**Background**

Laboratories measure liquids with hand-held air-displacement pipettes. Each sample needs a clean, disposable 1000 µL pipette tip, so that nothing carries over and the pipette stays dry. Tips are sold sterile in racks of 96 for single-channel pipettes. They are a cheap bulk consumable: unit cost comes next after seal and purity. The maker is a clean-room moulder of plastic labware.

**Goals**

- Carry 100 to 1000 µL with the level visible, and 5 mm or more of air between a full charge and the pipette.
- Deliver 1 mL of water in a second at no more than 0.1 bar.
- Go on with 50 N or less and come off with 40 N or less, untouched by hand.
- Stay sealed under 0.5 N sideways at the point.
- Reach the floor of a 1.5 mL tube: 8.7 mm bore, 40 mm deep, narrowing to 4 mm over the lowest 18 mm.
- Weigh 1 g or less.

**Constraints**

- Pipette cone: 6.8 mm across its end, widening 0.07 mm per mm of length. Its end rests 9 ±1 mm below the tip's top, and it may arrive 0.4 mm off centre. Slimmer cones, which enter deeper, should seal if possible.
- Ejector sleeve: bears between diameters of 7.8 and 9.2 mm, waits 0.5 to 2 mm above a tip seated at 9 mm, and travels 4 mm.
- Rack: 7.9 mm holes at 10 mm pitch; floor 59.5 mm below the deck's top, lid 25 mm above it. The deck takes the push as the pipette goes on.
- Contact with water, ethanol and bleach; use at 2 to 40 °C. Irradiation at about 25 kGy in the rack, then three years' shelf life. Loose tips must survive one autoclave cycle, 121 °C for 15 minutes.
- 50 million a year from one press with 6,000 hours available. No hand work on each tip, and no moving side cores in the mould.

## Design

Two neighbours fix most of this tip. The pipette cone sets the top of the bore, and the rack sets the outside. Between them I have to fit 1 mL, a seal that one push can make and one thumb can break, and a point that reaches the bottom of a small tube. At 50 million a year, every 0.1 g is 5 tonnes of plastic.

I want one piece. A separate soft seal would grip well, but it adds a second material beside the sample and an assembly step on every tip. So the body itself must be the spring that holds the cone.

The material has to stretch a little, show the liquid, and stand ethanol, bleach and 121 °C. Clear polystyrene softens at about 100 °C. Polycarbonate takes the heat but costs more. I choose a clear medical polypropylene.

**Gripping a cone with a stiff collar**

The cone widens 0.07 mm per mm, a half angle of 2°. Polypropylene at a friction of 0.2 has a friction angle of 11°, so the wedge locks itself and needs no catch. I allow 0.03 mm of interference on the diameter. With the cone's 6.8 end at 9 mm deep, the socket must be 6.77 there, which puts it at 7.4 reckoned at the top face.

The simple answer is a smooth taper touching all the way. Stretching it by 0.03 on about 7.2 mm gives 0.4% strain, or 5.4 MPa at a modulus of 1300 MPa. Over 7.5 mm of contact and a wall near 0.93 mm, the radial load is 2π × 5.4 × 0.93 × 7.5, about 235 N. Pushing on then takes 235 × (0.2 + 0.035), about 55 N, which is over the limit.

So only narrow beads touch. The wall stands 0.04 mm back from that 7.4 mm taper, and rounded beads of 1.5 mm radius come up to it. One bead stretches about 2 mm of collar, so it carries 2π × 5.4 × 0.95 × 2, roughly 60 N. Two beads make 120 N:

- On: 120 × (0.2 + 0.035) = 28 N, or 40 N if friction is 0.3.
- Off: 120 × (0.2 − 0.035) = 20 N, or 32 N at 0.3.

One bead would seal but let the tip rock. I put the two at 2 and 5 mm below the mouth. Each can give up about 30 N on one side before it lifts, so the pair resists 30 × 3 = 90 N·mm. The point is 74.5 mm away, so that is 1.2 N sideways. At 1 mm spacing it would be 0.4 N, too little.

Two more beads sit at 9.5 and 10.3 mm. In a socket of nominal size the standard cone stops just short of them; a hard push runs into the first. They also give slimmer cones something to seal on. The socket taper continues to 13 mm deep for those cones.

The mouth opens to 7.8 mm, the most the ejector sleeve allows, and runs down to the socket in 1.5 mm. A 6.8 cone end can then arrive 0.5 mm off centre. Outside the mouth, a flat ring from 7.8 to 9.2 takes the sleeve. A 0.2 mm edge round brings the rim to 9.6, which leaves 0.4 mm between centred neighbours at the 10 mm pitch.

**Room for 1 mL below the deck**

The tip must hang in a 7.9 mm hole and take the seating push there. A plain taper would jam in the hole, so I need a step. The barrel is 7.7 mm at the step, 0.1 mm clear all round. The step stands 58 mm above the point, 1.5 mm clear of the rack floor. The collar above it is just under 20 mm high, inside the lid's 25.

A single straight cone from point to step is the easiest outside to draw. With 0.5 to 0.6 mm walls it holds about 1,090 µL below the seated pipette cone, so a full charge leaves only 2.6 mm of air. I break the line instead. A slim end cone rises from 2 mm across to 7 mm at a knee 32 mm up, and a nearly parallel barrel carries on to the step. That holds about 1,500 µL. A full charge stands 54 mm high, 15 mm below the pipette cone and clear of every bead.

The step could be a full ring. I cut it into eight ribs with flutes between them. The flutes are 0.15 mm deep at their top, 5 mm below the mouth, and 0.52 mm deep at the step. This saves about 65 mm³, or 0.06 g a tip and 3 tonnes a year. The ribs are about 1.6 mm wide and 8.74 mm across at their ends, so they overlap the hole by 0.42 mm a side when centred. Their bearing area is about 5.4 mm², so a 50 N push gives 9 MPa, well under the 30 or so at which polypropylene yields.

**The point**

The orifice is 0.7 mm. One millilitre a second through it runs at 2.6 m/s, which takes 0.034 bar; with losses I expect about 0.05. A 0.5 mm hole would need 0.13 bar for speed alone. The last 2 mm outside are bevelled from 2.0 down to 1.2 mm, which leaves a 0.25 mm ring of end face for a drop to cling to. Below the socket the bore only narrows, with no ledge to hold liquid.

**Drawing it off the mould**

Injection moulding is the only sensible process at this volume. With 32 cavities and a 10 s cycle, 50 million tips take about 4,300 press hours.

The cavity draws off over the point, so every outside diameter falls that way from the rim's edge. The rib ends face the point, and the flutes widen toward it. The ribs and the barrel's bore have 0.5° of draft. The roots of the ribs have 0.15 mm fillets.

The tip shrinks onto the core, and a stripper plate pushes on the same flat ring that the ejector uses. The beads must spring out of their grooves in the core, a rise of no more than 0.08 mm on the diameter. Even on the lowest bead, 6.68 mm across, that is a stretch of 1.2%, which warm polypropylene takes without a collapsing core.

I gate at the side of the rim, away from seal and sample. The wall thins from 0.9 mm or so in the collar to 0.5 in the end cone and 0.25 at the tip. The point fills last, so the mould must vent there. The core's end is piloted in the cavity to keep that last wall even.

There are no bought parts and nothing to assemble. A robot takes the shot, the gates are cut, cameras look for flash and short shots, and a gauge pin checks sample sockets against limits of ±0.05 mm on the diameter. The tips are then racked point down, lidded, sealed and irradiated.

**Against the brief**

- Capacity: met, 1000 µL with 14 mm of air even when the cone rests 10 mm deep. Visible level: met by clear material.
- Delivery pressure: about 0.05 bar by estimate; to be tested.
- Push on: 28 to 40 N by estimate; to be tested.
- Ejection: 20 to 32 N by estimate. After a 50 N push at a friction of 0.3 it reaches 39.5 N, with almost no margin. Any higher friction would call for a more slippery grade. To be tested.
- Side load: 1.2 N at full seat by estimate. A push under about 12 N, or 17 N at a friction of 0.3, would not give the 0.5 N. To be tested.
- Tube reach: met. The tip is 7.2 mm across at 40 mm up, in a bore of 8.7, and 1.2 mm at the floor, in a bore of 4.
- Mass: met, 960 mm³ × 0.905 mg/mm³ = 0.87 g.
- Seat depth: met at a push of about 28 N with the socket gauged to ±0.05 mm, which moves the seat 0.7 mm either way, to 8.3 or 9.7 mm. A 50 N push adds about 0.3 mm, which takes the largest socket to the 10 mm allowed, with no margin unless the third bead checks it. An upper limit of +0.03 mm would hold it to 9.7 mm; to be tested.
- Off-centre cone: met for a centred tip, 0.5 mm against 0.4. The 0.1 mm of play in the rack hole can use up the rest; a barrel closer to the hole would win some back. Slimmer cones: to be tested.
- Sleeve travel: met. The worst case is 2 + 0.7 + 0.43 to release, 3.1 mm of the 4.
- Sleeve clearance: missed, by 0.2 mm at the worst corner. The closest sleeve waits only 0.5 mm away, and the largest socket seats 0.05 / 0.07 = 0.7 mm deeper; the sleeve could then stop the tip early and cost half the interference. The upper limit must come down to +0.03 mm, which makes that 0.43 mm and leaves 0.07 mm clear; this isn't in the model yet. The price is a tighter gauge. A 50 N push could still bring the largest socket's rim up against the closest sleeve, but only once the tip is fully seated.
- Rack: met, with 1.5 mm under the point and 5 mm under the lid.
- Water, ethanol, bleach and the temperature of use: met by the material.
- Irradiation, shelf life and autoclaving: to be tested, with the socket gauged again afterwards. The grade must be stabilised against radiation, or it turns brittle on the shelf.
- Press hours, hand work and side cores: met, if the 10 s cycle holds.
- Unit cost: not costed.

Two trade-offs remain. The collar is a plastic spring and creeps, so tips should not be left on the pipette for days. The 9.6 mm rim suits this 10 mm rack but not a 9 mm pitch, so the tip is for single-channel pipettes only.

design.py (build123d, millimetres) builds the pieces and their assembly, and ends with product, the parts list, where each made piece names the folder of its shop programs. Its other words: order: each copy with the way it comes from, and how far; yearly: how many are made in a year; spec: the ratings, loads, sizes and flows of such a product.

FILE: design.py
from math import atan, cos, degrees, radians, sin, tan

from build123d import *


# Outside; heights run from the point, depths from the mouth
LENGTH = 77.98
POINT_D = 1.2
BEVEL_D, BEVEL_Z = 2.0, 2
KNEE_D, KNEE_Z = 7.0, 32
BARREL_D, STEP_Z = 7.7, 58  # hangs free in the 7.9 rack hole, "tip hole 1000"
BAND_D, BAND_DEPTH = 9.0, 5  # plain band above the ribs
NECK_D, NECK_DEPTH = 9.2, 1.6
RIM_D, RIM_DEPTH, RIM_R = 9.6, 0.8, 0.2
RIM_DRAFT = 2  # of the rim's outer land

# Flutes between the ribs
RIBS = 8
FLUTE_W = 1.9  # at the round upper end
FLUTE_TOP_D = 8.7  # floor at that end
FLUTE_CUT, FLANK_ANGLE = 0.9, 25
ROOT_R = 0.15  # at the roots of the ribs
DRAFT = 0.5  # of the ribs and the barrel's bore

# Bore
# The crests of the beads lie on the standard taper and the wall stands back from it, so that only beads touch the cone
# The socket is gauged to ±0.05, which moves the seat ±0.7 and keeps release within 3.2 of the ejector's stroke of 4
SOCKET_D, SOCKET_TAPER, SOCKET_DEPTH = 7.4, 0.07, 13  # standard "tip 1000" taper, reckoned from the top face
CONE_D, SEAT_DEPTH = 6.8, 9  # the end of a "tip cone 1000", and where it comes to rest
MOUTH_D, LEAD_DEPTH = 7.8, 1.5  # lead-in; the flat round it takes the ejector sleeve
# The upper two beads seal and steady the standard cone; the lower pair checks a hard push, and seals on slimmer cones
BEAD_DEPTHS = (2, BAND_DEPTH, 9.5, 10.3)
BEAD_H, BEAD_R = 0.04, 1.5  # section of a sealing bead
WALL = 0.5  # where the end cone meets the bevel
ORIFICE_D = 0.7

BAND_Z = LENGTH - BAND_DEPTH
SOCKET_Z = LENGTH - SOCKET_DEPTH
RIB_D = BAND_D - 2 * (BAND_Z - STEP_Z) * tan(radians(DRAFT))  # over the rib ends, which stand on the rack; drafted


def crest_r(depth):
    return (SOCKET_D - SOCKET_TAPER * depth) / 2


def socket_r(depth):
    return crest_r(depth) + BEAD_H


def make_tip():
    with BuildPart() as tip:
        # Collar and rim
        land_r = RIM_D / 2 - (RIM_DEPTH - RIM_R) * tan(radians(RIM_DRAFT))
        with BuildSketch(Plane.XZ):
            with BuildLine():
                side = Polyline((RIM_D / 2 - RIM_R, LENGTH), (0, LENGTH), (0, STEP_Z), (RIB_D / 2, STEP_Z), (BAND_D / 2, BAND_Z),
                                (NECK_D / 2, LENGTH - NECK_DEPTH), (land_r, LENGTH - RIM_DEPTH), (RIM_D / 2, LENGTH - RIM_R))
                RadiusArc(side @ 0, side @ 1, RIM_R)
            make_face()
        revolve(axis=Axis.Z)

        # Flutes, which widen toward the point and leave the ribs between them
        end_r = FLUTE_W / 2
        end_z = BAND_Z - end_r
        foot_z = STEP_Z - FLUTE_CUT
        foot_r = end_r + (end_z - foot_z) * tan(radians(DRAFT))
        with BuildSketch(*[Plane.YZ.rotated((0, 0, (i + 0.5) * 360 / RIBS)).offset(NECK_D / 2) for i in range(RIBS)]):
            with BuildLine():
                Polyline((-end_r, end_z), (-foot_r, foot_z), (foot_r, foot_z), (end_r, end_z))
                ThreePointArc((end_r, end_z), (0, BAND_Z), (-end_r, end_z))
            make_face()
        extrude(amount=-FLUTE_CUT, taper=FLANK_ANGLE, mode=Mode.SUBTRACT)

        # Bevel, end cone, barrel and the floor of the flutes
        with BuildSketch(Plane.XZ):
            Polygon((0, 0), (POINT_D / 2, 0), (BEVEL_D / 2, BEVEL_Z), (KNEE_D / 2, KNEE_Z), (BARREL_D / 2, STEP_Z),
                    (FLUTE_TOP_D / 2, BAND_Z), (0, BAND_Z), align=None)
        revolve(axis=Axis.Z)
        fillet(tip.edges(Select.NEW).filter_by_position(Axis.Z, STEP_Z + ROOT_R, BAND_Z), ROOT_R)

        # Bore from orifice to lead-in, with the sealing beads left standing
        knee_r = socket_r(SOCKET_DEPTH) - (SOCKET_Z - KNEE_Z) * tan(radians(DRAFT))
        with BuildSketch(Plane.XZ):
            Polygon((0, 0), (ORIFICE_D / 2, 0), (BEVEL_D / 2 - WALL, BEVEL_Z), (knee_r, KNEE_Z),
                    (socket_r(SOCKET_DEPTH), SOCKET_Z), (socket_r(LEAD_DEPTH), LENGTH - LEAD_DEPTH),
                    (MOUTH_D / 2, LENGTH), (0, LENGTH), align=None)
            with Locations(*[(crest_r(depth) + BEAD_R, LENGTH - depth) for depth in BEAD_DEPTHS]):
                Circle(BEAD_R, mode=Mode.SUBTRACT)
        revolve(axis=Axis.Z, mode=Mode.SUBTRACT)
    return tip.part


SLOPE = atan((RIB_D - KNEE_D) / 2 / (STEP_Z - KNEE_Z))
LYING = Pos(0, 0, KNEE_D / 2 * cos(SLOPE) - KNEE_Z * sin(SLOPE)) * Rot(0, 90 - degrees(SLOPE), 0)


def on_axis(z):
    return list((LYING * Pos(0, 0, z)).position)


COLLAR_AT = on_axis((STEP_Z + LENGTH) / 2)
WEDGE = (CONE_D - 2 * crest_r(SEAT_DEPTH)) / SOCKET_TAPER  # the cone's travel from touching the beads to its seat
GRIP, FRICTION = 120, 0.2  # radial newtons of the two upper beads on the seated cone; dry PP
PUSH_ON = GRIP * (FRICTION + SOCKET_TAPER / 2)
PUSH_OFF = GRIP * (FRICTION - SOCKET_TAPER / 2)

if __name__ == "__main__":
    assembly = Compound(children=[
        LYING * make_tip(),  # Tip-1
    ])

product = {
    "name": "Pipette tip, 1000 µL",
    "yearly": 50_000_000,
    "pieces": {"Tip": {"folder": "tip", "material": "PP medical", "finish": "clear"}},
    "order": [{"put": ["Tip-1"]}],
    "spec": {
        "mates": [["Tip-1", "tip 1000"]],
        "wetted": ["Tip-1"],
        "meets": ["water", "ethanol", "bleach", "autoclave"],
        "range_c": [2, 121],
        "size": [LENGTH, RIM_D, None],
        "grams": 0.9,
        "flows": [{"of": "water", "bar": 0.05, "in": on_axis(BEVEL_Z), "out": on_axis(LENGTH - LEAD_DEPTH), "bore": ORIFICE_D}],
        "acts": [
            {"act": "tip on", "mate": "tip cone 1000", "from": 0, "to": SEAT_DEPTH, "grip": "Tip-1", "at": COLLAR_AT,
             "by": ["hoop stretch of the collar", "friction of the beads on the cone"],
             "curve": [[0, 0], [SEAT_DEPTH - WEDGE, 0], [SEAT_DEPTH, PUSH_ON]], "source": "worked"},
            {"act": "lift", "mate": "tip hole 1000", "from": 0, "to": STEP_Z, "grip": "Tip-1", "at": COLLAR_AT,
             "by": ["weight"], "curve": [[0, 0.009], [STEP_Z, 0.009]], "source": "worked"},
            {"act": "tip eject", "mate": "tip cone 1000", "from": 0, "to": SEAT_DEPTH, "grip": "Tip-1", "at": on_axis(LENGTH - RIM_DEPTH),
             "by": ["friction of the beads on the cone"],
             "curve": [[0, 0], [0.02, PUSH_OFF], [WEDGE, 0], [SEAT_DEPTH, 0]], "source": "worked"},
        ],
    },
}
